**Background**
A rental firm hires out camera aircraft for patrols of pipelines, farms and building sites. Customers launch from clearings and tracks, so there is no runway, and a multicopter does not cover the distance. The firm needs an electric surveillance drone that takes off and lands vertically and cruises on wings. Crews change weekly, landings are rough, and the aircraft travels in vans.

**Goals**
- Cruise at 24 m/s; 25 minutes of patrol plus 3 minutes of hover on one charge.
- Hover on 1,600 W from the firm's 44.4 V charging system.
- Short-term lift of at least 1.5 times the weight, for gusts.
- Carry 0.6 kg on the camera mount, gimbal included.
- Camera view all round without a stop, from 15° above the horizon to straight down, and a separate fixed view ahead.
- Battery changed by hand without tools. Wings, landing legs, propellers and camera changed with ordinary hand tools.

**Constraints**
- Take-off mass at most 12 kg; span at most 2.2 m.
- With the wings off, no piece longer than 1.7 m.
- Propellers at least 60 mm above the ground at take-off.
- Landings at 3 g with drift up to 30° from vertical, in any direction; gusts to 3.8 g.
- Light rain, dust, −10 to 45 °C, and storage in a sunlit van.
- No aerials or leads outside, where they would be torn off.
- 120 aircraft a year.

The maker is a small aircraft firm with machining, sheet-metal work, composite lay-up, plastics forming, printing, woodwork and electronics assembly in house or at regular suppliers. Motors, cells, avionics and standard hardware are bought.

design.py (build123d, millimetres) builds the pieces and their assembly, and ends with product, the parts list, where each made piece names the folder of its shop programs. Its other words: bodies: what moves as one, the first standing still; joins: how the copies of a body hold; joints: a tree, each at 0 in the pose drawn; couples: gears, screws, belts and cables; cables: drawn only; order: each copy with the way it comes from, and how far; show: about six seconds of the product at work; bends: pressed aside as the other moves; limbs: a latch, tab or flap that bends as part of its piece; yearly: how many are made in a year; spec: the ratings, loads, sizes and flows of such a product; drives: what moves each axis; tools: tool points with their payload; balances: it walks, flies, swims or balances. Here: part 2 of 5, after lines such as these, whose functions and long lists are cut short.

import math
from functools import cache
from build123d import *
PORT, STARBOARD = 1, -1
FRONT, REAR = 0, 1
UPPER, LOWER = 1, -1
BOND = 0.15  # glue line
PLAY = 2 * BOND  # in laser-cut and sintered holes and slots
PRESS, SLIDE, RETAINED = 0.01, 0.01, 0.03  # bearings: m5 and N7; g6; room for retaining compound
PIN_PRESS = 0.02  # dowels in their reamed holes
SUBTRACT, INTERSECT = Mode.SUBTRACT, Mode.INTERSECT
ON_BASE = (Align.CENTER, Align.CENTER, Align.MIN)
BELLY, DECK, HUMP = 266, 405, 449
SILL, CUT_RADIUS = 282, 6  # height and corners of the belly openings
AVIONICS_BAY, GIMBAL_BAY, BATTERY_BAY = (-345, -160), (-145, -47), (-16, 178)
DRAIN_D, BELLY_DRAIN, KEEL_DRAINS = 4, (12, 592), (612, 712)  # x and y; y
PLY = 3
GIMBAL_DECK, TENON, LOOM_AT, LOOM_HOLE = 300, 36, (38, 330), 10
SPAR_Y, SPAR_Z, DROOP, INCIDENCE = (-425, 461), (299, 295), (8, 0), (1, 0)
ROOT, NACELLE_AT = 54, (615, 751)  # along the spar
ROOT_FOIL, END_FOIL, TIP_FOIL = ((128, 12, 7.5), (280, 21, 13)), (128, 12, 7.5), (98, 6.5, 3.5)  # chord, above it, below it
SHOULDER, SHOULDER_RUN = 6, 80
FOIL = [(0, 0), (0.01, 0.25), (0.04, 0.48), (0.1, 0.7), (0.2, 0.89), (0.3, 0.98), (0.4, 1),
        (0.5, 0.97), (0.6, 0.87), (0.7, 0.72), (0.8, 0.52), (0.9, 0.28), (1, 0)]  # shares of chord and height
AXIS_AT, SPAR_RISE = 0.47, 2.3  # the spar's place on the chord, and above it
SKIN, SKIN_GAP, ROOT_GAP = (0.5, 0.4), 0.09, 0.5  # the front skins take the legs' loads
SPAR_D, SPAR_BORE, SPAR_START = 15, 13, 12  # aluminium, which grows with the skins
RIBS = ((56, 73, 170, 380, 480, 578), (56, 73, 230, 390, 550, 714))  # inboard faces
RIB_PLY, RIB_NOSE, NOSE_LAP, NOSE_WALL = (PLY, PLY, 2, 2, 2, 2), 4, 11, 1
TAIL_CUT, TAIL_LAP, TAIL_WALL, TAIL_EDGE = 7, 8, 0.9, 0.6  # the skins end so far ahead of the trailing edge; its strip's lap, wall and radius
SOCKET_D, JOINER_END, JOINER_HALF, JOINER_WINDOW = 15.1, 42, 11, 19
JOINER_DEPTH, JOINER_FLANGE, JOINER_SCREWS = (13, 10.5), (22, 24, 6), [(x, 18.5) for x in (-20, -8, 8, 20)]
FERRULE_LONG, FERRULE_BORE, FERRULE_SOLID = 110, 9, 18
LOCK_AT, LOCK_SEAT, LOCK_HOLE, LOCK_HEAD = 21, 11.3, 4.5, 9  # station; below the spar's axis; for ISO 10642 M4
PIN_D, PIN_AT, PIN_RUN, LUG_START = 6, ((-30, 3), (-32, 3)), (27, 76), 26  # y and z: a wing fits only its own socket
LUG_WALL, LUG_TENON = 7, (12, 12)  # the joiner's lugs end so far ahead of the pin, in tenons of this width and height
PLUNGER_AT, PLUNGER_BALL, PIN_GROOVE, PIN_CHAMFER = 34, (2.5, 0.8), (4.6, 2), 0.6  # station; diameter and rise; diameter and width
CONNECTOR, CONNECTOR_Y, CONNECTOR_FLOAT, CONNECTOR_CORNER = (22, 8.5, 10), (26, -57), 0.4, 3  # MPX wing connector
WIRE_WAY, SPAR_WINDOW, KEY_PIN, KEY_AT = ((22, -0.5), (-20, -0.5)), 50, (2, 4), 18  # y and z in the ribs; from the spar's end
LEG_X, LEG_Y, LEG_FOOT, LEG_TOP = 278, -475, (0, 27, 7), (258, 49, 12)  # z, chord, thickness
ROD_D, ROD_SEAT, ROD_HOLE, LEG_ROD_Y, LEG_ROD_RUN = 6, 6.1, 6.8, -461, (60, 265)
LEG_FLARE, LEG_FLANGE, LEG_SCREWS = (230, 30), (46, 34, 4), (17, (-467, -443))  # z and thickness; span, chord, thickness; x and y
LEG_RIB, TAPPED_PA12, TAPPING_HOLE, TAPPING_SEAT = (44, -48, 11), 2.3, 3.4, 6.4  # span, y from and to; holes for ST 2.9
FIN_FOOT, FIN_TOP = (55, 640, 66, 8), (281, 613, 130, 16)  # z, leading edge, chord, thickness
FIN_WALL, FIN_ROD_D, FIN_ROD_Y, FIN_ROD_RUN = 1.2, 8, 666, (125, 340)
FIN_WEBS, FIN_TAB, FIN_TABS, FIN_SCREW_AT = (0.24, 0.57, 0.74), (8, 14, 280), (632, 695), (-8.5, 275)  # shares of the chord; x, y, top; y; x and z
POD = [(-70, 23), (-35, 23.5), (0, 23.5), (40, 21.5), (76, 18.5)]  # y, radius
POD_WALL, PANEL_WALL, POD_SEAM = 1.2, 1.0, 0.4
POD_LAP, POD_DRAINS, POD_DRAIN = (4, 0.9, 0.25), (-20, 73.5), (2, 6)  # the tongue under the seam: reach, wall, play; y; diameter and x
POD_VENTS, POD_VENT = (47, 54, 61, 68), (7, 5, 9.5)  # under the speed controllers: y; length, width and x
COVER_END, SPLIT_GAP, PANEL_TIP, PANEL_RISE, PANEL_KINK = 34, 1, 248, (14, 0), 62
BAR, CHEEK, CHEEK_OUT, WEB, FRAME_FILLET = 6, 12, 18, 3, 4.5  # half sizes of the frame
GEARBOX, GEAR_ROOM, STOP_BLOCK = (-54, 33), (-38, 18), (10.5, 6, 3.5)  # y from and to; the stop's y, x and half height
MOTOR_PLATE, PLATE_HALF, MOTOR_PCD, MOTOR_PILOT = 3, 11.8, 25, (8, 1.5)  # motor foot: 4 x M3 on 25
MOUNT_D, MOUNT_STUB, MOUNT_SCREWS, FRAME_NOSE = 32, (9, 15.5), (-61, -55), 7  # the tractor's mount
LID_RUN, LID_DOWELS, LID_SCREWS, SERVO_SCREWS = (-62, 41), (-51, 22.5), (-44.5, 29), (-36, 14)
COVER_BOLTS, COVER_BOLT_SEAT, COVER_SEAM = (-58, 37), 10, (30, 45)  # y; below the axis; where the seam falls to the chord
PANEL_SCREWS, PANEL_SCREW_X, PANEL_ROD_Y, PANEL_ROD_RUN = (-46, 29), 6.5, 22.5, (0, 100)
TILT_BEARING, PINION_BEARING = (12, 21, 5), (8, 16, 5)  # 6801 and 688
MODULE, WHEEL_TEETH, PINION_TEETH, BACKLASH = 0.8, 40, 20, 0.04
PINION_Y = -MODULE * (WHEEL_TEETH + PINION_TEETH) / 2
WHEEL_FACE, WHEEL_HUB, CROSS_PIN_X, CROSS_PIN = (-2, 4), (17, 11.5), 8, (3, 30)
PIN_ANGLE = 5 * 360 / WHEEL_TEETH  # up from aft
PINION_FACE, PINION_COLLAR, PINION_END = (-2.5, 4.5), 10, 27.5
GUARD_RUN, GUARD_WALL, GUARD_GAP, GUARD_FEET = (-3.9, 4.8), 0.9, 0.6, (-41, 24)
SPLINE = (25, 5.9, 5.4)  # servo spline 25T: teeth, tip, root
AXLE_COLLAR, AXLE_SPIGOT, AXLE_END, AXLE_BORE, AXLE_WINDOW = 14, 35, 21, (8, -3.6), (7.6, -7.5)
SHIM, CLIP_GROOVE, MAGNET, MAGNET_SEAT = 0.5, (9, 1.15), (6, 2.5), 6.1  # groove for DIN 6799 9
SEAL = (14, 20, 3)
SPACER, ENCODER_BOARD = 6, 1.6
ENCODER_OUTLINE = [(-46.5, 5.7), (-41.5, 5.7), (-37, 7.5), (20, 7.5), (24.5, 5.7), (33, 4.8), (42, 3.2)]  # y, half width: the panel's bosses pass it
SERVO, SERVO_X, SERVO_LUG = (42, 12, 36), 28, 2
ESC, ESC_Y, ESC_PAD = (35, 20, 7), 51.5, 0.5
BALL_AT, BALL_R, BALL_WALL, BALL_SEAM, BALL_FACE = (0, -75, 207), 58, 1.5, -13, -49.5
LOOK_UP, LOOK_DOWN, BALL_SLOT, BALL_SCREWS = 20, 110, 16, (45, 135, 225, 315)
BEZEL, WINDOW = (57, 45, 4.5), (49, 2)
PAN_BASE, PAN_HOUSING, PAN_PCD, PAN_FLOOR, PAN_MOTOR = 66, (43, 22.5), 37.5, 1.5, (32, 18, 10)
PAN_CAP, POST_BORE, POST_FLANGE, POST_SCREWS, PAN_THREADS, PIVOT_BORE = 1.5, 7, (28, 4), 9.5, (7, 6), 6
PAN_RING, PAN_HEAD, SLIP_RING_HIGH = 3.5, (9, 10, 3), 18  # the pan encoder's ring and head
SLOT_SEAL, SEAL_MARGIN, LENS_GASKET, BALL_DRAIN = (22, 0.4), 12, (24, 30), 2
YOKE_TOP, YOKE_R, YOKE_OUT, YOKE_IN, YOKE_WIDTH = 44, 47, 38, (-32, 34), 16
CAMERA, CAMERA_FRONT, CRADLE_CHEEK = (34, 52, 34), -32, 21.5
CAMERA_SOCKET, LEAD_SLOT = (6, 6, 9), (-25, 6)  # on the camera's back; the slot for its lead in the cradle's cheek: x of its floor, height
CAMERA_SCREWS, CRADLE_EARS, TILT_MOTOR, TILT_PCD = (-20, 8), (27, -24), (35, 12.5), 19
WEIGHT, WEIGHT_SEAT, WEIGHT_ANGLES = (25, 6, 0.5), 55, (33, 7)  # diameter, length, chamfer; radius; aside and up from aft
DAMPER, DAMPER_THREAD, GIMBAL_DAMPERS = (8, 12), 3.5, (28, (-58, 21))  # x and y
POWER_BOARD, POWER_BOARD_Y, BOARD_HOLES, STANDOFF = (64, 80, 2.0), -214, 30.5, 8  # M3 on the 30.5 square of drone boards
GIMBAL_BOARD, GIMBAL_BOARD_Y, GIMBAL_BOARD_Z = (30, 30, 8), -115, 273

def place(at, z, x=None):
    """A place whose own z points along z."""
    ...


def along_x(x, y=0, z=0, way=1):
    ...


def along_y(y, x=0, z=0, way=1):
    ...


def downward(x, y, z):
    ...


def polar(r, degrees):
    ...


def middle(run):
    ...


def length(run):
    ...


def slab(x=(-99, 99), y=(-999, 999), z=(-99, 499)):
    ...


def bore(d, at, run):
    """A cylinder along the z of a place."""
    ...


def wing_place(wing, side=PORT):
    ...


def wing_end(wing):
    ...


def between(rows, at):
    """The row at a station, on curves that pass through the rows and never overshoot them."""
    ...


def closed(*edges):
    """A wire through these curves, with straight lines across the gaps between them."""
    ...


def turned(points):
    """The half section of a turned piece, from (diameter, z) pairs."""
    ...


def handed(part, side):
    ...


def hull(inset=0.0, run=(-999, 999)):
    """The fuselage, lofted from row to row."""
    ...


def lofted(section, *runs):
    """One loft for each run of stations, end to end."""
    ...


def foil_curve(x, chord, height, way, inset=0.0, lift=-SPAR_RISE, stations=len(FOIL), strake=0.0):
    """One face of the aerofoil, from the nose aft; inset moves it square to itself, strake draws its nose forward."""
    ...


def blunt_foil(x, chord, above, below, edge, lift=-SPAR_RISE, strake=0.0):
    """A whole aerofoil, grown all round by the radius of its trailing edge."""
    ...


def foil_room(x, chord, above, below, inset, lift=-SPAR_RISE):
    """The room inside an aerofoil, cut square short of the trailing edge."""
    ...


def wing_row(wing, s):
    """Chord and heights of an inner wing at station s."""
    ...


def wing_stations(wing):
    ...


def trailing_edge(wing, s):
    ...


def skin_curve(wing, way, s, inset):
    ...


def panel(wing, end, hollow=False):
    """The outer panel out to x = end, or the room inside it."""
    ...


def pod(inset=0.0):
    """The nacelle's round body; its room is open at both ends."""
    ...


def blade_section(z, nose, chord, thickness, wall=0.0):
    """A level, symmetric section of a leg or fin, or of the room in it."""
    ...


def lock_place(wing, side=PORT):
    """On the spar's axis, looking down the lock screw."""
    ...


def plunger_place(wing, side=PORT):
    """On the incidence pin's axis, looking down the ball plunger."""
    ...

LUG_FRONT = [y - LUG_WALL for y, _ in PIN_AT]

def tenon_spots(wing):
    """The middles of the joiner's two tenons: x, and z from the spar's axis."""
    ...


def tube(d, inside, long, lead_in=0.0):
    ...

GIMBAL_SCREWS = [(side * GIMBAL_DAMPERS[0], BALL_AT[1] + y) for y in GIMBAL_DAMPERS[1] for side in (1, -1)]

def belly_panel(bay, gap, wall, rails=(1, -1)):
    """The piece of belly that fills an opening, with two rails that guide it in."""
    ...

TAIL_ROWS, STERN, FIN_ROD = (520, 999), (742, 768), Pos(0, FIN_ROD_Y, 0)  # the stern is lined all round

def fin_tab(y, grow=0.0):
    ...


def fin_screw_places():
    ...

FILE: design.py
def make_ventral_fin():
    """The rear leg: a webbed blade on a carbon rod, screwed into the keel by two tabs, with a drain at its foot."""
    foot = between([FIN_FOOT, FIN_TOP], FIN_FOOT[0] + 8)
    with BuildPart() as webs:
        with BuildSketch(Plane.YZ):
            for share in (*FIN_WEBS, (FIN_ROD_Y - FIN_TOP[1]) / FIN_TOP[2]):
                low, high = ((nose + share * chord, z) for z, nose, chord, _ in (between([FIN_FOOT, FIN_TOP], foot[0] + 8), FIN_TOP))
                Polygon(*((y + way * 0.5, z) for (y, z), way in ((low, -1), (low, 1), (high, 1), (high, -1))), align=None)
        extrude(amount=FIN_TOP[3], both=True)
        add(bore(FIN_ROD_D + 8, FIN_ROD, (FIN_ROD_RUN[0] - 3, FIN_TOP[0])) & slab(y=(FIN_ROD_Y - 5.5, FIN_ROD_Y + 5.5)))
        add([slab(y=(y - FIN_TAB[1] / 2 - 1, y + FIN_TAB[1] / 2 + 1), z=(BELLY - 10, FIN_TOP[0])) for y in FIN_TABS])
    with BuildPart() as fin:
        add(Solid.make_loft([blade_section(*FIN_FOOT), blade_section(*FIN_TOP)], ruled=True))
        add(Solid.make_loft([blade_section(*foot, FIN_WALL), blade_section(*FIN_TOP, FIN_WALL)], ruled=True) - webs.part, mode=SUBTRACT)
        add(hull(0, TAIL_ROWS), mode=SUBTRACT)
        add([fin_tab(y) for y in FIN_TABS])
        add(bore(FIN_ROD_D + PLAY, FIN_ROD, (FIN_ROD_RUN[0], FIN_TOP[0])), mode=SUBTRACT)
        add([bore(TAPPED_PA12, at, (-20, 0)) for at in fin_screw_places()], mode=SUBTRACT)
        add(bore(DRAIN_D, along_x(0, foot[1] + 0.66 * foot[2], foot[0] + DRAIN_D / 2 + 0.5, way=-1), (0, FIN_TOP[3])), mode=SUBTRACT)
    return fin.part


def make_fin_rod():
    return tube(FIN_ROD_D, 0, length(FIN_ROD_RUN), 0.5)


# ======================================================================== wings
def joiner_outline(wing, flange=False):
    """The joiner seen from ahead: a bar that follows the droop, with or without its flange."""
    ends = [Pos(0, 0, 0) * Rot(0, 0, -DROOP[wing]) * Pos(JOINER_END, z) for z in (-JOINER_DEPTH[1], JOINER_DEPTH[1])]
    port = [(p.position.X, p.position.Y) for p in ends] + ([JOINER_FLANGE[:2]] if flange else [])
    top = [] if flange else [(0, JOINER_DEPTH[0])]
    return [(0, -JOINER_DEPTH[0]), *port, *top, *((-x, z) for x, z in port[::-1])]


def joiner_place(wing):
    return Pos(0, SPAR_Y[wing], SPAR_Z[wing])


def joiner_holes(wing):
    """Diameter, place and run of the reamed sockets, the tapped holes for the plungers and the holes for the lock screws."""
    own, holes = joiner_place(wing).inverse(), []
    for side in (PORT, STARBOARD):
        holes += [(SOCKET_D, own * wing_place(wing, side) * along_x(0, way=side), (4, JOINER_END)),
                  (PIN_D, own * wing_place(wing, side) * along_x(0, *PIN_AT[wing], way=side), (LUG_START - 1, JOINER_END)),
                  (4, own * plunger_place(wing, side), (0, 16)), (LOCK_HOLE, own * lock_place(wing, side), (0, LOCK_SEAT + 1))]
    return holes


LOCK_SINK = LOCK_SEAT - (LOCK_HEAD - LOCK_HOLE) / 2


@cache
def joiner(wing):
    countersink = Solid.revolve(turned([(0, LOCK_SINK), (LOCK_HOLE, LOCK_SINK), (LOCK_HEAD + 3, LOCK_SEAT + 1.5), (0, LOCK_SEAT + 1.5)]).face(), 360, Axis.Z)
    with BuildPart() as part:
        with BuildSketch(Plane.XZ.offset(-JOINER_HALF)):
            Polygon(*joiner_outline(wing), align=None)
        extrude(amount=JOINER_HALF - LUG_FRONT[wing])
        with BuildSketch(Plane.XZ.offset(-JOINER_HALF)):
            Polygon(*joiner_outline(wing, flange=True), align=None)
        extrude(amount=JOINER_FLANGE[2])
        add(slab((-LUG_START, LUG_START), (LUG_FRONT[wing], -JOINER_HALF)), mode=SUBTRACT)
        with BuildSketch(Plane.XZ.offset(-LUG_FRONT[wing])):
            with Locations(*tenon_spots(wing)):
                Rectangle(*LUG_TENON)
        extrude(amount=PLY)
        with Locations(Plane.XZ.offset(JOINER_HALF)):
            Hole(JOINER_WINDOW / 2)
            with Locations(*JOINER_SCREWS):
                Hole(1.5)
        add([bore(d, at, (run[0], run[1] + 0.1)) for d, at, run in joiner_holes(wing)], mode=SUBTRACT)
        add([countersink.moved(joiner_place(wing).inverse() * lock_place(wing, side)) for side in (PORT, STARBOARD)], mode=SUBTRACT)
    return part.part


def make_front_joiner():
    return joiner(FRONT)


def make_rear_joiner():
    return joiner(REAR)


def leg_screw_seats():
    """Under the flange of the port leg: the screws' seats, from the leg's foot."""
    chord, _, below = END_FOIL
    slope, lean = (math.tan(math.radians(angle[FRONT])) for angle in (DROOP, INCIDENCE))
    seats = []
    for y in LEG_SCREWS[1]:
        skin_below = SPAR_RISE + below * between(FOIL, AXIS_AT + (y - SPAR_Y[FRONT]) / chord)[1] + (y - SPAR_Y[FRONT]) * lean
        seats += [(x, y - LEG_Y, round(SPAR_Z[FRONT] - (LEG_X + x) * slope - skin_below - LEG_FLANGE[2] + 0.8, 1)) for x in (LEG_SCREWS[0], -LEG_SCREWS[0])]
    return seats


def leg_holes():
    """Diameter and place in the port front wing of the holes for the leg's rod and screws, each just under the skin."""
    foot = wing_place(FRONT).inverse() * Pos(LEG_X, LEG_Y, 0)
    return [(ROD_HOLE, foot * Pos(0, LEG_ROD_Y - LEG_Y, LEG_TOP[0] - 10)), *((TAPPING_HOLE + 1.6, foot * Pos(*seat)) for seat in leg_screw_seats())]


def skin_faces(wing):
    """How far the skin's outer and inner face lie inside the aerofoil: both wings share the inner one, and so their end rib."""
    return max(SKIN) - SKIN[wing], max(SKIN)


@cache
def skin(wing, way):
    outer, inner = skin_faces(wing)
    with BuildPart() as part:
        add(lofted(lambda s: closed(skin_curve(wing, way, s, outer), skin_curve(wing, way, s, inner).reversed()), *wing_stations(wing)))
        with BuildSketch():
            ends = (ROOT, wing_end(wing) + 1)
            Polygon(*((s, trailing_edge(wing, s) + aft) for run, aft in ((ends, -TAIL_CUT), (ends[::-1], TAIL_CUT)) for s in run), align=None)
        extrude(amount=20, both=True, mode=SUBTRACT)
        if (wing, way) == (FRONT, LOWER):
            add([bore(d, at, (0, 9)) for d, at in leg_holes()], mode=SUBTRACT)
    return part.part


def make_front_upper_skin_port():
    return handed(skin(FRONT, UPPER), PORT)


def make_front_upper_skin_starboard():
    return handed(skin(FRONT, UPPER), STARBOARD)


def make_front_lower_skin_port():
    return handed(skin(FRONT, LOWER), PORT)


def make_front_lower_skin_starboard():
    return handed(skin(FRONT, LOWER), STARBOARD)


def make_rear_upper_skin_port():
    return handed(skin(REAR, UPPER), PORT)


def make_rear_upper_skin_starboard():
    return handed(skin(REAR, UPPER), STARBOARD)


def make_rear_lower_skin_port():
    return handed(skin(REAR, LOWER), PORT)


def make_rear_lower_skin_starboard():
    return handed(skin(REAR, LOWER), STARBOARD)


LINING = max(SKIN) + BOND - SKIN_GAP


def rib_outline(wing, s):
    return Face(foil_room(0, *wing_row(wing, s), LINING))


def rib_nose(wing, k):
    """Where rib k is cut off behind the leading edge."""
    return RIB_NOSE - AXIS_AT * wing_row(wing, RIBS[wing][k] + RIB_PLY[k])[0]


RIB_WINDOWS = [(CONNECTOR[0] + PLAY, CONNECTOR[1] + PLAY, CONNECTOR_CORNER), (19, 6, 2.5)]  # for the plug, and for its wires: length, height, corner


def rib(wing, k):
    """Rib k from the root, flat, about the spar; the first two carry the incidence pin, the first holds the plug, and the others pass the wires."""
    s = RIBS[wing][k] + RIB_PLY[k]
    chord, above, below = wing_row(wing, s)
    with BuildPart() as part:
        with BuildSketch():
            add(Plane.YZ.to_local_coords(rib_outline(wing, s)))
            split(bisect_by=Plane.YZ.offset(rib_nose(wing, k)))
            split(bisect_by=Plane.YZ.offset(trailing_edge(wing, s) - TAIL_CUT - TAIL_LAP - 0.5), keep=Keep.BOTTOM)
            Circle((SPAR_D + PLAY) / 2, mode=SUBTRACT)
            if k < 2:
                with Locations(PIN_AT[wing]):
                    Circle((PIN_D + PLAY) / 2, mode=SUBTRACT)
                with Locations((CONNECTOR_Y[wing], 0)):
                    RectangleRounded(*RIB_WINDOWS[k], mode=SUBTRACT)
            elif wing == REAR and k < len(RIBS[wing]) - 1:
                with Locations(WIRE_WAY[wing]):
                    Circle(4.5, mode=SUBTRACT)
            if 1 - wing < k < len(RIBS[wing]) - 1:
                with Locations((0.17 * chord, 0.4 * (above - below) - SPAR_RISE)):
                    SlotOverall(0.15 * chord, 0.4 * (above + below), mode=SUBTRACT)
        extrude(amount=RIB_PLY[k])
    return part.part


def strip_runs(wing, outer, root):
    """The stations of the inner or outer length of an edge strip."""
    joint, shoulder = RIBS[wing][3] + RIB_PLY[3] / 2, ROOT + SHOULDER_RUN
    runs = [(joint + BOND, wing_end(wing))] if outer else [(root, shoulder), (shoulder, joint - BOND)]
    return [(run[0], middle(run), run[1]) for run in runs]


@cache
def nose_strip(wing, outer):
    """Lies behind the leading edge and laps both skins; its notches space and clock the ribs. The two lengths meet on a rib."""
    def section(s):
        chord, *heights = wing_row(wing, s)
        curves = [foil_curve(s, chord, height, way, inset) for inset in (LINING, LINING + NOSE_WALL) for height, way in zip(heights, (UPPER, LOWER))]
        top, bottom, inner_top, inner_bottom = (curve.trim(0, (NOSE_LAP - 1.5 * NOSE_WALL * (k > 1)) / curve.length) for k, curve in enumerate(curves))
        return closed(top, inner_top.reversed(), inner_bottom, bottom.reversed())

    with BuildPart() as strip:
        add(lofted(section, *strip_runs(wing, outer, RIBS[wing][0])))
        add([slab((s - BOND, s + ply + BOND), (rib_nose(wing, k) - BOND, 0)) for k, (s, ply) in enumerate(zip(RIBS[wing], RIB_PLY))], mode=SUBTRACT)
    return strip.part


def make_front_inner_nose_port():
    return handed(nose_strip(FRONT, outer=False), PORT)


def make_front_inner_nose_starboard():
    return handed(nose_strip(FRONT, outer=False), STARBOARD)


def make_front_outer_nose_port():
    return handed(nose_strip(FRONT, outer=True), PORT)


def make_front_outer_nose_starboard():
    return handed(nose_strip(FRONT, outer=True), STARBOARD)


def make_rear_inner_nose_port():
    return handed(nose_strip(REAR, outer=False), PORT)


def make_rear_inner_nose_starboard():
    return handed(nose_strip(REAR, outer=False), STARBOARD)


def make_rear_outer_nose_port():
    return handed(nose_strip(REAR, outer=True), PORT)


def make_rear_outer_nose_starboard():
    return handed(nose_strip(REAR, outer=True), STARBOARD)


@cache
def tail_strip(wing, outer):
    """The rounded trailing edge. Both skins lap its lips and end square against its shoulders; it closes the torsion box."""
    def face_at(s, way, ahead, inset):
        curve, y = skin_curve(wing, way, s, inset), trailing_edge(wing, s) - ahead
        return Vector(s, y, (curve @ (1 - ((curve @ 1).Y - y) / (curve % 1).Y / curve.length)).Z)

    def half(s, way):
        flush, lining = skin_faces(wing)[0], skin_faces(wing)[1] + BOND
        lip, root = (face_at(s, way, TAIL_CUT + share * TAIL_LAP, lining) for share in (1, 0.5))
        wall = Vector(1, 0, 0).cross(root - lip).normalized() * way * TAIL_WALL
        return [root - wall, lip - wall, lip, face_at(s, way, TAIL_CUT - BOND, lining), face_at(s, way, TAIL_CUT - BOND, flush),
                Vector(s, trailing_edge(wing, s) - TAIL_EDGE, way * TAIL_EDGE - SPAR_RISE)]

    def section(s):
        top, bottom = half(s, UPPER), half(s, LOWER)[::-1]
        upper, lower = ([Edge.make_line(a, b) for a, b in zip(points, points[1:])] for points in (top, bottom))
        return closed(*upper, Edge.make_three_point_arc(top[-1], (s, trailing_edge(wing, s), -SPAR_RISE), bottom[0]), *lower)

    with BuildPart() as strip:
        add(lofted(section, *strip_runs(wing, outer, ROOT + ROOT_GAP)))
    return strip.part


def make_front_inner_tail_port():
    return handed(tail_strip(FRONT, outer=False), PORT)


def make_front_outer_tail_port():
    return handed(tail_strip(FRONT, outer=True), PORT)


def make_front_inner_tail_starboard():
    return handed(tail_strip(FRONT, outer=False), STARBOARD)


def make_front_outer_tail_starboard():
    return handed(tail_strip(FRONT, outer=True), STARBOARD)


def make_rear_inner_tail_port():
    return handed(tail_strip(REAR, outer=False), PORT)


def make_rear_outer_tail_port():
    return handed(tail_strip(REAR, outer=True), PORT)


def make_rear_inner_tail_starboard():
    return handed(tail_strip(REAR, outer=False), STARBOARD)


def make_rear_outer_tail_starboard():
    return handed(tail_strip(REAR, outer=True), STARBOARD)


def make_front_root_rib():
    return rib(FRONT, 0)


def make_front_pin_rib():
    return rib(FRONT, 1)


def make_front_rib():
    return rib(FRONT, 2)


def make_end_rib():
    return rib(FRONT, 5)


def make_rear_root_rib():
    return rib(REAR, 0)


def make_rear_pin_rib():
    return rib(REAR, 1)


def make_rear_inner_rib():
    return rib(REAR, 2)


def make_rear_middle_rib():
    return rib(REAR, 3)


def make_rear_outer_rib():
    return rib(REAR, 4)


def spar_holes(wing):
    """Diameter, place and run, in the spar's own frame, of the holes for the lock screw, the wires and the key pin."""
    end, outside = wing_end(wing) - SPAR_START, SPAR_D / 2 + 0.1
    return [(LOCK_HOLE, along_y(0, 0, LOCK_AT - SPAR_START), (-outside, outside)),
            (AXLE_WINDOW[0], along_x(0, 0, end - SPAR_WINDOW, way=math.copysign(1, WIRE_WAY[wing][0])), (0, outside)),
            (KEY_PIN[0], along_x(0, 0, end - KEY_AT), (0, outside))]


def spar(wing):
    """Runs on into the joiner's socket, with no step at the root; its own x points aft."""
    with BuildPart() as part:
        add(tube(SPAR_D, SPAR_BORE, wing_end(wing) - SPAR_START))
        add([bore(*hole) for hole in spar_holes(wing)], mode=SUBTRACT)
    return part.part


def make_front_spar():
    return spar(FRONT)


def make_rear_spar():
    return spar(REAR)


SPIGOT_D, FERRULE_CHAMFER = SPAR_BORE - 0.1, 0.6


def make_root_ferrule():
    """Doubles the spar through the socket and the first two ribs; the lock screw threads into its solid end."""
    with BuildPart() as ferrule:
        add(tube(SPIGOT_D, 0, FERRULE_LONG, FERRULE_CHAMFER))
        with Locations((0, 0, FERRULE_LONG)):
            Hole(FERRULE_BORE / 2, FERRULE_LONG - FERRULE_SOLID)
        with Locations(along_y(SPIGOT_D, 0, LOCK_AT - SPAR_START)):
            Hole(2)
    return ferrule.part


PIN_SHANK, PIN_GROOVE_RUN = PIN_D - 0.04, [PLUNGER_AT - PIN_RUN[0] + way * PIN_GROOVE[1] / 2 for way in (-1, 1)]


def make_incidence_pin():
    with BuildPart() as pin:
        Cylinder(PIN_SHANK / 2, length(PIN_RUN), align=ON_BASE)
        chamfer(pin.edges().filter_by(GeomType.CIRCLE), PIN_CHAMFER)
        revolve(turned([(d, z) for d, run in ((PIN_GROOVE[0], PIN_GROOVE_RUN), (PIN_D + 1, PIN_GROOVE_RUN[::-1])) for z in run]), Axis.Z, mode=SUBTRACT)
    return pin.part


LEG_STATION = LEG_X / math.cos(math.radians(DROOP[FRONT]))


@cache
def leg_rib():
    """A block on the spar, bonded to both skins; it takes the leg's rod and screws."""
    span, front, rear = LEG_RIB
    rod, *screws = [Pos(-LEG_STATION, 0, 0) * at for _, at in leg_holes()]
    with BuildPart() as part:
        extrude(rib_outline(FRONT, LEG_STATION), span / 2, both=True)
        add(slab(y=(front, rear)), mode=INTERSECT)
        add([bore(SPAR_D + PLAY, along_x(0), (-span, span)), bore(ROD_D + PLAY, rod, (0, 30))], mode=SUBTRACT)
        add([bore(TAPPED_PA12, at, (0, 30)) for at in screws], mode=SUBTRACT)
    return part.part


@cache
def leg():
    """About its foot; it flares into a flange that is cut to the wing's underside."""
    in_wing, (span, chord, thick) = Pos(-LEG_X, -LEG_Y, 0) * wing_place(FRONT), LEG_FLANGE
    wing, under = (Solid.extrude(Face(blunt_foil(LEG_STATION - span, *END_FOIL, grow)), (2 * span, 0, 0)).moved(in_wing) for grow in (0.02, thick))
    knee = between([LEG_FOOT, LEG_TOP], LEG_FLARE[0])
    with BuildPart() as part:
        with BuildSketch(Plane.XY.offset(LEG_FLARE[0])):
            with Locations((0, middle(LEG_SCREWS[1]) - LEG_Y)):
                RectangleRounded(span, chord, 5)
        extrude(amount=LEG_TOP[0] - LEG_FLARE[0])
        add(under, mode=INTERSECT)
        add(Solid.make_loft([blade_section(z, 0, *size) for z, *size in (LEG_FOOT, knee, (*LEG_TOP[:2], LEG_FLARE[1]))], ruled=True))
        add(wing, mode=SUBTRACT)
        rod = Pos(0, LEG_ROD_Y - LEG_Y, 0)
        add([bore(ROD_D + PLAY, rod, LEG_ROD_RUN), bore(4, rod, (0, LEG_ROD_RUN[1]))], mode=SUBTRACT)
        for seat in leg_screw_seats():
            add([bore(TAPPING_HOLE, Pos(*seat), (0, 10)), bore(TAPPING_SEAT, Pos(*seat), (-10, 0))], mode=SUBTRACT)
    return part.part


def make_leg_rib_port():
    return handed(leg_rib(), PORT)


def make_leg_rib_starboard():
    return handed(leg_rib(), STARBOARD)


def make_leg_port():
    return handed(leg(), PORT)


def make_leg_starboard():
    return handed(leg(), STARBOARD)


def make_leg_rod():
    return tube(ROD_D, 0, length(LEG_ROD_RUN), 0.5)


# ======================================================================== nacelle and tilt drive
AXLE_SHOULDER = -COVER_END - SPLIT_GAP
AXLE_START, JOURNAL = AXLE_SHOULDER - AXLE_SPIGOT, TILT_BEARING[0] - SLIDE
AXLE = [(SPIGOT_D - 1.2, AXLE_START), (SPIGOT_D, AXLE_START + 0.6), (SPIGOT_D, AXLE_SHOULDER), (AXLE_COLLAR, AXLE_SHOULDER),
        (AXLE_COLLAR, -CHEEK_OUT - 0.3), (AXLE_COLLAR - 0.6, -CHEEK_OUT), (JOURNAL, -CHEEK_OUT), (JOURNAL, AXLE_END - 0.4), (JOURNAL - 0.8, AXLE_END)]


def clip_groove(z):
    return turned([(CLIP_GROOVE[0], z), (JOURNAL + 1, z), (JOURNAL + 1, z + CLIP_GROOVE[1]), (CLIP_GROOVE[0], z + CLIP_GROOVE[1])])


def axle_turn(side):
    """Sets the cross pin up and aft, and the wires' window down and aft, away from the pinion."""
    return side * PIN_ANGLE + 90 - 90 * side


def key_places():
    """Looking out through the spigot's two key holes: the one that points aft, on either side, takes the key pin."""
    return [Rot(0, 0, -axle_turn(side)) * along_x(0, 0, AXLE_SHOULDER - KEY_AT) for side in (PORT, STARBOARD)]


WIRE_WINDOW = along_y(0, 0, AXLE_WINDOW[1], way=-1)  # square to the cross pin


def make_stub_axle():
    """Keyed and bonded into the spar; the wires leave its bore by a window between the bearings."""
    with BuildPart() as axle:
        revolve(turned([(0, AXLE_START), *AXLE, (0, AXLE_END)]), Axis.Z)
        revolve(clip_groove(CHEEK_OUT + SHIM), Axis.Z, mode=SUBTRACT)
        add(bore(AXLE_BORE[0], Pos(), (AXLE_START, AXLE_BORE[1])), mode=SUBTRACT)
        add(bore(MAGNET_SEAT, Pos(), (AXLE_END - MAGNET[1], AXLE_END)), mode=SUBTRACT)
        add(bore(AXLE_WINDOW[0], WIRE_WINDOW, (0, JOURNAL)), mode=SUBTRACT)
        add([bore(KEY_PIN[0] - PIN_PRESS, at, (2, JOURNAL)) for at in key_places()], mode=SUBTRACT)
        with Locations(along_x(JOURNAL, 0, CROSS_PIN_X)):
            Hole((CROSS_PIN[0] - PIN_PRESS) / 2)
    return axle.part


def gear(teeth):
    """Involute teeth of 20 degrees, one of them on +x."""
    pitch, angle = MODULE * teeth / 2, math.radians(20)
    base, root, tip = pitch * math.cos(angle), pitch - 1.25 * MODULE, pitch + MODULE

    def half_angle(r):
        a = math.acos(min(base / r, 1))
        return math.degrees((math.pi * MODULE / 2 - BACKLASH) / (2 * pitch) + math.tan(angle) - angle - math.tan(a) + a)

    radii = [root + (tip - root) * k / 5 for k in range(6)]
    with BuildSketch() as outline:
        with BuildLine():
            for k in range(teeth):
                at = 360 * k / teeth
                for way in (-1, 1):
                    Spline(*[polar(r, at + way * half_angle(r)) for r in radii])
                RadiusArc(polar(tip, at - half_angle(tip)), polar(tip, at + half_angle(tip)), -tip)
                RadiusArc(polar(root, at + half_angle(root)), polar(root, at + 360 / teeth - half_angle(root)), -root)
        make_face()
    return outline.sketch

def spline_points(play=0.0):
    teeth, tip, root = SPLINE
    return [polar((root if k % 2 else tip) / 2 + play, 180 * k / teeth) for k in range(2 * teeth)]


WHEEL_BORE, WHEEL_LEAD_IN = TILT_BEARING[0] + 0.02, 0.4
WHEEL_NOSE = (14.5, CHEEK_OUT - TILT_BEARING[2] - 0.05)  # backs the inner ring of the outboard bearing


def make_tilt_wheel():
    with BuildPart() as wheel:
        extrude(Pos(0, 0, WHEEL_FACE[0]) * gear(WHEEL_TEETH), length(WHEEL_FACE), dir=(0, 0, 1))
        add([bore(d, Pos(), (WHEEL_FACE[1], end)) for d, end in (WHEEL_HUB, WHEEL_NOSE)])
        with Locations((0, 0, WHEEL_NOSE[1])):
            Hole(WHEEL_BORE / 2)
        chamfer(wheel.edges().filter_by(GeomType.CIRCLE).filter_by(lambda e: abs(e.radius - WHEEL_BORE / 2) < 0.01), WHEEL_LEAD_IN)
        with Locations(along_x(WHEEL_HUB[0], 0, CROSS_PIN_X)):
            Hole((CROSS_PIN[0] - PIN_PRESS) / 2)
    return wheel.part


PINION_START, PINION_SHOULDER, PINION_JOURNAL = -CHEEK - PINION_BEARING[2], CHEEK - 0.05, PINION_BEARING[0] - RETAINED
SPLINE_PLAY, SPLINE_DEPTH, PINION_CHAMFER = 0.02, 5, 0.3  # retaining compound fills the play


def make_tilt_pinion():
    with BuildPart() as pinion:
        add(bore(PINION_JOURNAL, Pos(), (PINION_START, PINION_END)))
        chamfer(pinion.edges().filter_by(GeomType.CIRCLE), PINION_CHAMFER)
        add(bore(PINION_COLLAR, Pos(), (-PINION_SHOULDER, PINION_SHOULDER)))
        extrude(Pos(0, 0, PINION_FACE[0]) * gear(PINION_TEETH), length(PINION_FACE), dir=(0, 0, 1))
        with Locations((0, 0, PINION_END)):
            Hole(SPLINE[2] / 2)
        with BuildSketch(Plane.XY.offset(PINION_END)):
            Polygon(*spline_points(SPLINE_PLAY), align=None)
        extrude(amount=-SPLINE_DEPTH, mode=SUBTRACT)
    return pinion.part


FRAME_RUN = (POD[0][0] + MOTOR_PLATE, POD[-1][0])


def cheek_outline(motor_plate=False):
    """Side view of lid and frame: a bar with a boss round both bearings; the frame ends in the pusher's plate."""
    with BuildSketch() as side:
        run = FRAME_RUN if motor_plate else LID_RUN
        with Locations((middle(run), 0)):
            Rectangle(length(run), 2 * BAR)
        with Locations((PINION_Y / 2, 0)):
            SlotCenterToCenter(-PINION_Y, TILT_BEARING[1] + 4)
        fillet(side.vertices().filter_by(lambda v: run[0] + 1 < v.X < run[1] - 1 and abs(abs(v.Y) - BAR) < 0.01), FRAME_FILLET)
        if motor_plate:
            with Locations((run[1] - MOTOR_PLATE / 2, 0)):
                Rectangle(MOTOR_PLATE, 2 * PLATE_HALF)
            fillet(side.vertices().filter_by(lambda v: abs(abs(v.Y) - BAR) < 0.01 and run[1] - v.X < MOTOR_PLATE + 0.01), FRAME_FILLET)
    return side.sketch


WEBS = [((FRAME_RUN[0], GEARBOX[0]), FRAME_NOSE), ((GEARBOX[1], FRAME_RUN[1] - MOTOR_PLATE), WEB)]  # run, half thickness
PILOT_SEAT, STOP_CUTTER = (MOTOR_PILOT[0] + 0.1, MOTOR_PILOT[1] + 0.5), 8
MOTOR_SCREWS = [polar(MOTOR_PCD / 2, 45 + 90 * k) for k in range(4)]
TILT_SHOULDER, PINION_CLEAR = 18.6, 13.5
DOWEL_DEPTH, LID_DOWEL_HOLE, LID_THREAD, SERVO_THREAD, MOTOR_HOLE = 6, 3.02, 7.5, 7, 3.2


def seat(at, bearing, through, fit=-PRESS):
    """A bearing's pocket with its lead-in, sunk along -z of a place, and the hole beyond its shoulder."""
    d, wide = bearing[1] + fit, bearing[2]
    return Solid.revolve(turned([(0, 0), (d + 0.6, 0), (d, -0.3), (d, -wide), (through, -wide), (through, -wide - 1.5), (0, -wide - 1.5)]).face(), 360, Axis.Z).moved(at)


def tapped(d, at, deep):
    """A blind thread and the drilled hole under it, sunk along -z of a place."""
    pitch = {2.5: 0.45, 3: 0.5}[d]
    return [bore(d, at, (-deep, 0)), bore(d - pitch, at, (-deep - 3 * pitch, 0))]


def make_nacelle_frame():
    with BuildPart() as part:
        extrude(Plane.YZ.offset(-CHEEK) * cheek_outline(motor_plate=True), CHEEK + CHEEK_OUT, dir=(1, 0, 0))
        add([slab((-CHEEK, STOP_BLOCK[1]), GEAR_ROOM), slab((-CHEEK, CHEEK), (GEAR_ROOM[0], STOP_BLOCK[0]))], mode=SUBTRACT)
        for way in (1, -1):
            add(slab((-CHEEK, CHEEK), GEAR_ROOM, sorted((way * BAR, way * 20))), mode=SUBTRACT)
            add([slab(sorted((way * half, way * 20)), run) for run, half in WEBS], mode=SUBTRACT)
            with BuildSketch(Plane.YZ):
                with Locations((0, way * (STOP_BLOCK[2] + STOP_CUTTER / 2))):
                    SlotOverall(2 * GEAR_ROOM[1], STOP_CUTTER)
            extrude(amount=CHEEK, mode=SUBTRACT)
        add(slab((CHEEK, 20), (GEARBOX[1], 99)), mode=SUBTRACT)
        add([seat(along_x(CHEEK_OUT), TILT_BEARING, TILT_SHOULDER), seat(along_x(CHEEK, PINION_Y, way=-1), PINION_BEARING, PINION_CLEAR)], mode=SUBTRACT)
        for y in LID_DOWELS:
            add([bore(3 - PIN_PRESS, along_x(-CHEEK, y), (0, DOWEL_DEPTH)), bore(2.8, along_x(-CHEEK, y), (0, DOWEL_DEPTH + 0.6))], mode=SUBTRACT)
        for y in LID_SCREWS:
            add(tapped(3, along_x(-CHEEK, y, way=-1), LID_THREAD), mode=SUBTRACT)
        for y in SERVO_SCREWS:
            add(tapped(2.5, along_x(CHEEK_OUT, y), SERVO_THREAD), mode=SUBTRACT)
        add(bore(ROD_SEAT, along_x(0, PANEL_ROD_Y), (PANEL_ROD_RUN[0], CHEEK_OUT)), mode=SUBTRACT)
        with Locations(*[(PANEL_SCREW_X, y, BAR) for y in PANEL_SCREWS]):
            Hole(1.5)
        add([bore(MOUNT_STUB[0] - less, along_y(FRAME_RUN[0]), (0, MOUNT_STUB[1] + more)) for less, more in ((0, 0.4), (0.2, 1))], mode=SUBTRACT)
        add([bore(MOTOR_HOLE, Pos(0, y), (0, BAR)) for y in MOUNT_SCREWS], mode=SUBTRACT)
        add(motor_seat(along_y(FRAME_RUN[1], way=-1)), mode=SUBTRACT)
    return part.part


def motor_seat(at):
    """The holes for a motor's pilot and screws, along the z of a place on its plate."""
    return [bore(PILOT_SEAT[0], at, (0, PILOT_SEAT[1])), *(bore(MOTOR_HOLE, at * Pos(x, y), (0, MOTOR_PLATE)) for x, y in MOTOR_SCREWS)]


MOUNT_END, MOUNT_SHANK = MOTOR_PLATE + MOUNT_STUB[1], MOUNT_STUB[0] - RETAINED
MOUNT = [(MOUNT_D, 0), (MOUNT_D, MOTOR_PLATE), (MOUNT_SHANK, MOTOR_PLATE), (MOUNT_SHANK, MOUNT_END - 0.5), (MOUNT_SHANK - 1, MOUNT_END)]


def make_motor_mount():
    """The tractor is screwed to it on the bench; its stub then goes into the frame's nose, under two screws."""
    with BuildPart() as mount:
        revolve(turned([(0, 0), *MOUNT, (0, MOUNT_END)]), Axis.Z)
        add(motor_seat(Pos()), mode=SUBTRACT)
        with Locations(*[along_y(MOUNT_SHANK, 0, y - POD[0][0]) for y in MOUNT_SCREWS]):
            Hole(1.5)
    return mount.part


LID = CHEEK_OUT - CHEEK


def make_nacelle_lid():
    """Flat, its outer face on z = 0; its x runs aft. The cover's two bolts pass through its ends."""
    with BuildPart() as lid:
        extrude(cheek_outline(), LID, dir=(0, 0, 1))
        add([seat(downward(0, 0, 0), TILT_BEARING, TILT_SHOULDER), seat(Pos(PINION_Y, 0, LID), PINION_BEARING, PINION_CLEAR)], mode=SUBTRACT)
        for d, spots in ((LID_DOWEL_HOLE, LID_DOWELS), (3.4, LID_SCREWS)):
            with Locations(*[(y, 0, LID) for y in spots]):
                Hole(d / 2)
        with Locations(*[along_y(BAR, y, LID / 2) for y in COVER_BOLTS]):
            Hole(MOTOR_HOLE / 2)
    return lid.part


def make_gear_guard():
    """A wall between the gears and the wing's wires, with a rim over the teeth and a sleeve over the pinion's collar; its feet lie on the frame's bar."""
    inner, outer = GUARD_RUN
    gears = [(0, WHEEL_TEETH, TILT_BEARING[0]), (PINION_Y, PINION_TEETH, PINION_COLLAR)]  # y, teeth, shaft
    with BuildPart() as guard:
        with BuildSketch(Plane.YZ.offset(inner)):
            for y, teeth, _ in gears:
                with Locations((y, 0)):
                    Circle(MODULE * (teeth + 2) / 2 + GUARD_GAP + GUARD_WALL)
            with Locations((middle(GUARD_FEET), 0)):
                Rectangle(length(GUARD_FEET), 2 * (BAR + 1.2))
        extrude(amount=outer - inner)
        with BuildSketch(Plane.YZ.offset(outer)):
            for y, teeth, _ in gears:
                with Locations((y, 0)):
                    Circle(MODULE * (teeth + 2) / 2 + GUARD_GAP)
            Rectangle(99, 2 * BAR + PLAY)
        extrude(amount=inner + GUARD_WALL - outer, mode=SUBTRACT)
        with BuildSketch(Plane.YZ.offset(inner)):
            for y, _, shaft in gears:
                with Locations((y, 0)):
                    Circle((shaft + 1) / 2)
            with Locations((GEAR_ROOM[0] + 0.5 - 10, 0), (GEAR_ROOM[1] - 0.5 + 10, 0)):
                Rectangle(20, 20)
        extrude(amount=GUARD_WALL, mode=SUBTRACT)
        with BuildSketch(Plane.YZ.offset(inner)):
            with Locations((PINION_Y, 0)):
                Circle((PINION_COLLAR + 1) / 2 + GUARD_WALL)
                Circle((PINION_COLLAR + 1) / 2, mode=SUBTRACT)
        extrude(amount=PLAY - CHEEK - inner)
    return guard.part


def pod_half(wing, end, end_wall, inside):
    """Half of the nacelle's shell with the wing that grows out of it; inside stays solid."""
    room = pod(POD_WALL).fuse(panel(wing, end - end_wall, hollow=True)).cut(*inside)
    with BuildPart() as part:
        add([pod(), panel(wing, end)])
        split(bisect_by=Plane.YZ.offset(POD_SEAM / 2))
        add(room, mode=SUBTRACT)
        with BuildSketch(Plane.XY.offset(-ESC[1] / 2)):
            with Locations(*[(POD_VENT[2], y) for y in POD_VENTS]):
                SlotOverall(*POD_VENT[:2])
            with Locations(*[(POD_DRAIN[1], y) for y in POD_DRAINS]):
                Circle(POD_DRAIN[0] / 2)
        extrude(amount=-15, mode=SUBTRACT)
    return part.part


def pod_tongue():
    """Runs the length of the pod behind both seams, and laps the covers."""
    reach, wall, play = POD_LAP
    run, inside = (POD[0][0] + 0.5, POD[-1][0] - 0.5), pod(POD_WALL + play + wall)
    root = pod(POD_WALL / 2) & slab((POD_SEAM / 2, 2.5), run)
    return [solid - inside for solid in (root, pod(POD_WALL + play) & slab((-reach, 1.5), run))]


@cache
def outer_panel(wing):
    screws = [downward(PANEL_SCREW_X, y, -BAR) for y in PANEL_SCREWS]
    web = slab((SERVO_X + SERVO[2] + 4, PANEL_TIP), (-9, -8))
    sleeve = slab((COVER_END + 6, PANEL_ROD_RUN[1] + 2), (PANEL_ROD_Y - 4.5, PANEL_ROD_Y + 4.5))
    with BuildPart() as part:
        add(pod_half(wing, PANEL_TIP, 1.5, [web, sleeve, *(bore(9, at, (0, 30)) for at in screws)]))
        add(pod_tongue())
        add(bore(ROD_D + PLAY, along_x(0, PANEL_ROD_Y), (COVER_END, PANEL_ROD_RUN[1] + 3)), mode=SUBTRACT)
        for at in screws:
            add([bore(3.4, at, (-1, 30)), bore(6.2, at, (3, 30))], mode=SUBTRACT)
    return part.part


@cache
def inboard_shell():
    """The inboard half, built on the outboard side: posts that clamp the lid, and a ribbed boss for the bearing's dust seal."""
    axle, boss = along_x(CHEEK_OUT), SEAL[2] + 2.2
    bolts = [Pos(CHEEK + LID / 2, y) for y in COVER_BOLTS]
    with BuildPart() as part:
        add(pod_half(REAR, COVER_END, 1.5, [bore(SEAL[1] + 2.7, axle, (0, boss)), slab((CHEEK_OUT, CHEEK_OUT + boss), (-2, 2)),
                                            *(bore(8.2, at, run) for at in bolts for run in ((BAR, 30), (-30, -BAR)))]))
        add([bore(AXLE_COLLAR + 1, axle, (0, 30)), bore(TILT_SHOULDER, axle, (0, 1)), bore(SEAL[1], axle, (1, 1 + SEAL[2]))], mode=SUBTRACT)
        for at in bolts:
            add([bore(4, at, (BAR, BAR + 5)), bore(3.4, at, (-COVER_BOLT_SEAT, 0)), bore(6.2, at, (-30, -COVER_BOLT_SEAT))], mode=SUBTRACT)
    return part.part


@cache
def nacelle_cover(way):
    """The upper or lower cover: they part on the axle, so that both come off with the nacelle on its wing."""
    seam = [(POD[0][0] - 1, 0), (COVER_SEAM[0], 0), (COVER_SEAM[1], -SPAR_RISE), (POD[-1][0] + 1, -SPAR_RISE)]
    with BuildPart() as part:
        with BuildSketch(Plane.YZ):
            Polygon(*[(y, z + way * 0.08) for y, z in seam], (seam[-1][0], way * 30), (seam[0][0], way * 30), align=None)
        extrude(amount=COVER_END + 1, dir=(1, 0, 0))
        add(inboard_shell(), mode=INTERSECT)
    return part.part


def make_front_panel_port():
    return handed(outer_panel(FRONT), PORT)


def make_front_panel_starboard():
    return handed(outer_panel(FRONT), STARBOARD)


def make_rear_panel_port():
    return handed(outer_panel(REAR), PORT)


def make_rear_panel_starboard():
    return handed(outer_panel(REAR), STARBOARD)


def make_nacelle_cover_port():
    return handed(nacelle_cover(UPPER), -PORT)


def make_nacelle_cover_starboard():
    return handed(nacelle_cover(UPPER), -STARBOARD)


def make_lower_cover_port():
    return handed(nacelle_cover(LOWER), -PORT)


def make_lower_cover_starboard():
    return handed(nacelle_cover(LOWER), -STARBOARD)


def make_panel_rod():
    return tube(ROD_D, 0, length(PANEL_ROD_RUN))


ENCODER_WINDOWS = [(PINION_Y, PINION_BEARING[0] + 0.8), (PANEL_ROD_Y, ROD_D + 0.8)]  # y, diameter


def make_encoder_board():
    """About the sensor; its x runs aft. Its sockets stand ahead of the servo and behind the rod, where the outer panel uncovers them."""
    with BuildPart() as board:
        with BuildSketch() as outline:
            Polygon(*[(y, -half) for y, half in ENCODER_OUTLINE], *ENCODER_OUTLINE[::-1], align=None)
            ends = outline.vertices().group_by(Axis.X)
            fillet(ends[0] + ends[-1], 1)
            with Locations(*[(y, 0) for y in SERVO_SCREWS]):
                Circle(1.35, mode=SUBTRACT)
            for y, d in ENCODER_WINDOWS:
                with Locations((y, 0)):
                    Circle(d / 2, mode=SUBTRACT)
        extrude(amount=ENCODER_BOARD)
    return board.part


def make_power_board():
    with BuildPart() as board:
        with BuildSketch():
            RectangleRounded(*POWER_BOARD[:2], 3)
            with GridLocations(BOARD_HOLES, BOARD_HOLES, 2, 2):
                Circle(1.6, mode=SUBTRACT)
        extrude(amount=POWER_BOARD[2])
    return board.part


# ======================================================================== camera gimbal
PAN_SEAT = PAN_BASE + PAN_FLOOR
PAN_MOTOR_Z, PAN_RIM = PAN_SEAT + 2 * TILT_BEARING[2] + SHIM, PAN_BASE + PAN_HOUSING[1]
PAN_RING_Z, PAN_TOP = PAN_MOTOR_Z + PAN_MOTOR[2], PAN_RIM + SPACER
PAN_CLIP = PAN_RING_Z + PAN_RING  # above the housing's rim, so that the clip goes on from the side
PAN_SCREWS = [polar(PAN_PCD / 2, 30 + 120 * k) for k in range(3)]
CAP_SCREWS = [polar(PAN_PCD / 2, 90 + 120 * k) for k in range(3)]
POST_TOP = PAN_TOP - 0.5
SLIP_RING_FOOT, POST_JOURNAL = POST_TOP - 5, TILT_BEARING[0] + PRESS
POST = [(9.2, YOKE_TOP - 3), (10, YOKE_TOP - 2.6), (10, YOKE_TOP), (POST_FLANGE[0], YOKE_TOP), (POST_FLANGE[0], YOKE_TOP + POST_FLANGE[1]),
        (AXLE_COLLAR, YOKE_TOP + POST_FLANGE[1]), (AXLE_COLLAR, PAN_SEAT), (POST_JOURNAL, PAN_SEAT), (POST_JOURNAL, POST_TOP - 0.4), (POST_JOURNAL - 0.8, POST_TOP)]
HOUSING_BORE = [(PAN_MOTOR[0] + 0.85, PAN_RIM), (PAN_MOTOR[0] + 0.05, PAN_RIM - 0.4), (PAN_MOTOR[0] + 0.05, PAN_MOTOR_Z), (28, PAN_MOTOR_Z), (28, PAN_MOTOR_Z - SHIM),
                (TILT_BEARING[1] + 0.6, PAN_MOTOR_Z - SHIM), (TILT_BEARING[1] + RETAINED, PAN_MOTOR_Z - SHIM - 0.3), (TILT_BEARING[1] + RETAINED, PAN_SEAT),
                (18, PAN_SEAT), (18, PAN_BASE)]
PIVOT_RUN = (-YOKE_OUT - 1.5, LEAD_SLOT[0])
PIVOT = [(10, 0), (10, 1.5), (PINION_JOURNAL, 1.5), (PINION_JOURNAL, length(PIVOT_RUN) - 0.4), (PINION_JOURNAL - 0.8, length(PIVOT_RUN))]
BEZEL_SECTION = [(BEZEL[1] + 4, 0), (BEZEL[0], 0), (BEZEL[0], BEZEL[2]), (WINDOW[0] + 0.2, BEZEL[2]), (WINDOW[0] + 0.2, BEZEL[2] - WINDOW[1]),
                 (BEZEL[1], BEZEL[2] - WINDOW[1]), (BEZEL[1], 2)]


def make_belly_plate():
    """Carries the gimbal and its controller, and hangs on four dampers with a gap all round."""
    skin, outside = belly_panel(GIMBAL_BAY, 1, 2)
    centre, seat_z = Pos(0, BALL_AT[1], 0), GIMBAL_DECK - DAMPER[1]
    base = BALL_AT[2] + PAN_BASE
    with BuildPart() as part:
        add(skin)
        add(bore(PAN_HOUSING[0] + 4, centre, (0, base + 2)) & outside)
        add([slab((x - 3, x + 3), (GIMBAL_BOARD_Y - 13, GIMBAL_BOARD_Y + 13), (0, GIMBAL_BOARD_Z)) & outside for x in (-11, 11)])
        add([bore(PAN_HOUSING[0] + 0.4, centre, (base, base + 3)), bore(AXLE_COLLAR + 2, centre, (0, base))], mode=SUBTRACT)
        for x, y in PAN_SCREWS:
            add([bore(2.9, centre * Pos(x, y), (0, base)), bore(5.2, centre * Pos(x, y), (0, base - 2.5))], mode=SUBTRACT)
        for x, y in GIMBAL_SCREWS:
            add([bore(9.5, Pos(x, y), (0, SILL)) & outside, bore(9.5, Pos(x, y), (SILL - 2, seat_z))])
            add([bore(3.4, Pos(x, y), (0, seat_z)), bore(6.4, Pos(x, y), (0, seat_z - PLY))], mode=SUBTRACT)
    return part.part


def make_pan_housing():
    with BuildPart() as housing:
        revolve(turned([(PAN_HOUSING[0], PAN_BASE), (PAN_HOUSING[0], PAN_RIM), *HOUSING_BORE]), Axis.Z)
        for x, y in PAN_SCREWS:
            add(tapped(2.5, downward(x, y, PAN_BASE), PAN_THREADS[0]), mode=SUBTRACT)
        for x, y in CAP_SCREWS:
            add(tapped(2.5, Pos(x, y, PAN_RIM), PAN_THREADS[1]), mode=SUBTRACT)
    return housing.part


def make_pan_cap():
    with BuildPart() as cap:
        with BuildSketch():
            Circle(PAN_HOUSING[0] / 2 + 1)
            Circle(6.4, mode=SUBTRACT)
            with Locations(*CAP_SCREWS):
                Circle(1.45, mode=SUBTRACT)
        extrude(amount=PAN_CAP)
    return cap.part


def make_pan_post():
    with BuildPart() as post:
        revolve(turned([(POST_BORE, POST[0][1]), *POST, (POST_BORE, POST_TOP)]), Axis.Z)
        revolve(clip_groove(PAN_CLIP), Axis.Z, mode=SUBTRACT)
        add([bore(3, Pos(side * POST_SCREWS, 0), (YOKE_TOP, YOKE_TOP + POST_FLANGE[1])) for side in (1, -1)], mode=SUBTRACT)
    return post.part


def make_yoke():
    """An arch inside the ball: the tilt motor on its port arm, a bearing in the other."""
    with BuildPart() as yoke:
        with BuildSketch(Plane.XZ) as arch:
            Circle(YOKE_R)
            with Locations((0, YOKE_TOP / 2)):
                Rectangle(2 * YOKE_OUT, YOKE_TOP, mode=INTERSECT)
            with Locations((middle(YOKE_IN), 0)):
                RectangleRounded(length(YOKE_IN), 2 * (YOKE_TOP - 6), 19, mode=SUBTRACT)
        extrude(amount=YOKE_WIDTH / 2, both=True)
        add([bore(TILT_MOTOR[0], along_x(0), (YOKE_IN[1], YOKE_OUT)), bore(22, along_x(0), (-YOKE_OUT, YOKE_IN[0]))])
        add(seat(along_x(-YOKE_OUT, way=-1), PINION_BEARING, PINION_CLEAR, RETAINED), mode=SUBTRACT)
        add([bore(2.9, along_x(0, way * TILT_PCD / 2), (YOKE_IN[1], YOKE_OUT)) for way in (1, -1)], mode=SUBTRACT)
        add([bore(10.2, Pos(), (YOKE_TOP - 3.2, YOKE_TOP)), bore(POST_BORE + 1, Pos(), (20, YOKE_TOP))], mode=SUBTRACT)
        add([bore(3.4, Pos(side * POST_SCREWS, 0), (20, YOKE_TOP)) for side in (1, -1)], mode=SUBTRACT)
    return yoke.part


EAR_Y, CRADLE_SIDE = CAMERA_FRONT - 3, CAMERA[0] / 2 + 2.7


def make_camera_cradle():
    """Its starboard cheek is slotted from the pivot aft: the camera's lead lies there while the camera slides in, and then plugs into its back."""
    half, low = CAMERA[0] / 2 + 0.2, -CAMERA[2] / 2
    with BuildPart() as cradle:
        add(slab((-CRADLE_SIDE, CRADLE_CHEEK), (EAR_Y, 14), (low - 3, 14)))
        add(slab((-CRADLE_EARS[0] - 4, CRADLE_EARS[0] + 4), (EAR_Y, CAMERA_FRONT), (CRADLE_EARS[1] - 4, low + 3)))
        add(bore(13, along_x(0), (YOKE_IN[0] + 0.5, 0)))
        add([slab((-half, half), (CAMERA_FRONT, 30), (low, 30)), bore(31, along_y(EAR_Y), (0, 5))], mode=SUBTRACT)
        add([bore(PINION_BEARING[0] + PLAY, along_x(0), (-YOKE_OUT, 0)), slab((LEAD_SLOT[0], 0), (0, 30), (-LEAD_SLOT[1] / 2, LEAD_SLOT[1] / 2))], mode=SUBTRACT)
        for way in (1, -1):
            screw = along_x(0, way * TILT_PCD / 2)
            add([bore(2.9, screw, (0, 30)), bore(5.2, screw, (-30, CRADLE_CHEEK - 1.7))], mode=SUBTRACT)
            add(bore(2.6, along_y(EAR_Y, way * CRADLE_EARS[0], CRADLE_EARS[1]), (0, 5)), mode=SUBTRACT)
        add([bore(2.9, Pos(0, y), (-30, 0)) for y in CAMERA_SCREWS], mode=SUBTRACT)
    return cradle.part


def make_pivot_pin():
    with BuildPart() as pin:
        revolve(turned([(PIVOT_BORE, 0), *PIVOT, (PIVOT_BORE, PIVOT[-1][1])]), Axis.Z)
    return pin.part


def ball_slot():
    """The post's way through the ball over the whole range of tilt."""
    with BuildPart() as slot:
        with BuildSketch(Plane.XZ):
            with Locations((0, BALL_R - 2)):
                Rectangle(BALL_SLOT, 14)
        revolve(axis=Axis.X, revolution_arc=LOOK_UP + LOOK_DOWN)
        add([bore(BALL_SLOT + 0.2, Rot(turn, 0, 0), (BALL_R - 9, BALL_R + 5)) for turn in (0, LOOK_UP + LOOK_DOWN)])
    return slot.part.rotate(Axis.X, -LOOK_DOWN)


def ball_screw_places():
    """At the ball's centre, looking out along each screw."""
    lean = math.asin((BALL_SEAM - 5) / BALL_R)
    return [place((0, 0, 0), (x * math.cos(lean), math.sin(lean), z * math.cos(lean))) for x, z in (polar(1, a) for a in BALL_SCREWS)]


def weight_places():
    """At the ball's centre, looking out through each balance weight."""
    (aft, aside), (level, up) = (polar(1, angle) for angle in WEIGHT_ANGLES)
    return [place((0, 0, 0), (side * aside * level, aft * level, up)) for side in (PORT, STARBOARD)]


def ball_sphere(inset=0.0):
    return Solid.make_sphere(BALL_R - inset, Plane((0, 0, 0), x_dir=(0, 0, -1), z_dir=(0, 1, 0)))


def make_ball_front():
    lens = along_y(BALL_FACE)
    bosses = [along_y(EAR_Y, way * CRADLE_EARS[0], CRADLE_EARS[1], way=-1) for way in (1, -1)]
    with BuildPart() as shell:
        add(ball_sphere() & slab(y=(BALL_FACE, BALL_SEAM - 0.3)))
        add((ball_sphere(BALL_WALL) & slab(y=(BALL_FACE + BEZEL[2] + 1.2, 0))).cut(*(bore(6, at, (0, 20)) for at in bosses)), mode=SUBTRACT)
        add([bore(BEZEL[0] + PLAY, lens, (0, BEZEL[2])), bore(WINDOW[0] - 2, lens, (0, 10)), ball_slot()], mode=SUBTRACT)
        add([bore(1.7, at, (0, 7.2)) for at in bosses], mode=SUBTRACT)
        add(bore(BALL_DRAIN, lens * Pos(0, BEZEL[0] / 2 + 3), (0, 10)), mode=SUBTRACT)
        for at in ball_screw_places():
            add([bore(2.5, at, (BALL_R - 3, BALL_R)), bore(4.8, at, (BALL_R - 0.6, BALL_R + 1))], mode=SUBTRACT)
    return shell.part


def make_ball_rear():
    lap = BALL_WALL + 0.25
    with BuildPart() as shell:
        add(ball_sphere() & slab(y=(BALL_SEAM + 0.3, 99)))
        add(ball_sphere(BALL_WALL), mode=SUBTRACT)
        add((ball_sphere(lap) - ball_sphere(lap + 1.2)) & slab(y=(BALL_SEAM - 9, BALL_SEAM + 4)))
        add((ball_sphere(1) - ball_sphere(lap + 0.5)) & slab(y=(BALL_SEAM + 0.5, BALL_SEAM + 3.5)))
        for at in ball_screw_places():
            add(bore(5.5, at, (BALL_R - 7.5, BALL_R - lap - 0.5)))
            add(bore(1.7, at, (BALL_R - 8, BALL_R)), mode=SUBTRACT)
        for at in weight_places():
            add(bore(WEIGHT[0] + 2.7, at, (WEIGHT_SEAT - 4, BALL_R)) & ball_sphere(0.5))
            add(bore(WEIGHT[0] + PLAY, at, (0, WEIGHT_SEAT)), mode=SUBTRACT)
        add(ball_slot(), mode=SUBTRACT)
    return shell.part


def make_balance_weight():
    """Two of them bring the ball's centre of gravity onto its tilt axis."""
    with BuildPart() as weight:
        Cylinder(WEIGHT[0] / 2, WEIGHT[1], align=ON_BASE)
        chamfer(weight.edges().sort_by(Axis.Z)[-1], WEIGHT[2])
    return weight.part


def make_window_bezel():
    with BuildPart() as bezel:
        revolve(turned(BEZEL_SECTION), Axis.Z)
    return bezel.part


# ======================================================================== bought parts
def box(x, y, z, corner=0.0):
    with BuildPart() as part:
        Box(x, y, z, align=ON_BASE)
        if corner:
            fillet(part.edges().filter_by(Axis.Z), corner)
    return part.part


def ring(inside, outside, wide):
    return tube(outside, inside, wide)


def screw(d, long, head, high, key, button=False):
    with BuildPart() as part:
        Cylinder(head / 2, high, align=ON_BASE)
        chamfer(part.edges().sort_by(Axis.Z)[-1], high * (0.7 if button else 0.1))
        add(bore(d, Pos(), (-long, 0)))
        chamfer(part.edges().sort_by(Axis.Z)[0], 0.12 * d)
        with BuildSketch(Plane.XY.offset(high)):
            RegularPolygon(key / 2, 6, major_radius=False)
        extrude(amount=-0.55 * high, mode=SUBTRACT)
    return part.part


def cap_screw(d, long):
    return screw(d, long, *{2.5: (4.5, 2.5, 2), 3: (5.5, 3, 2.5)}[d])


def button_screw(long):
    return screw(3, long, 5.7, 1.65, 2, button=True)


def tapping_screw(d, long):
    head, high = {2.2: (4.2, 1.8), 2.9: (5.5, 2.4)}[d]
    with BuildPart() as part:
        revolve(turned([(0, -long), (0.2 * d, -long), (d, 0.8 * d - long), (d, 0), (head, 0), (head, 0.6 * high), (0.66 * head, high), (0, high)]), Axis.Z)
        with Locations((0, 0, high)):
            Box(d, 0.5, high, mode=SUBTRACT)
            Box(0.5, d, high, mode=SUBTRACT)
    return part.part
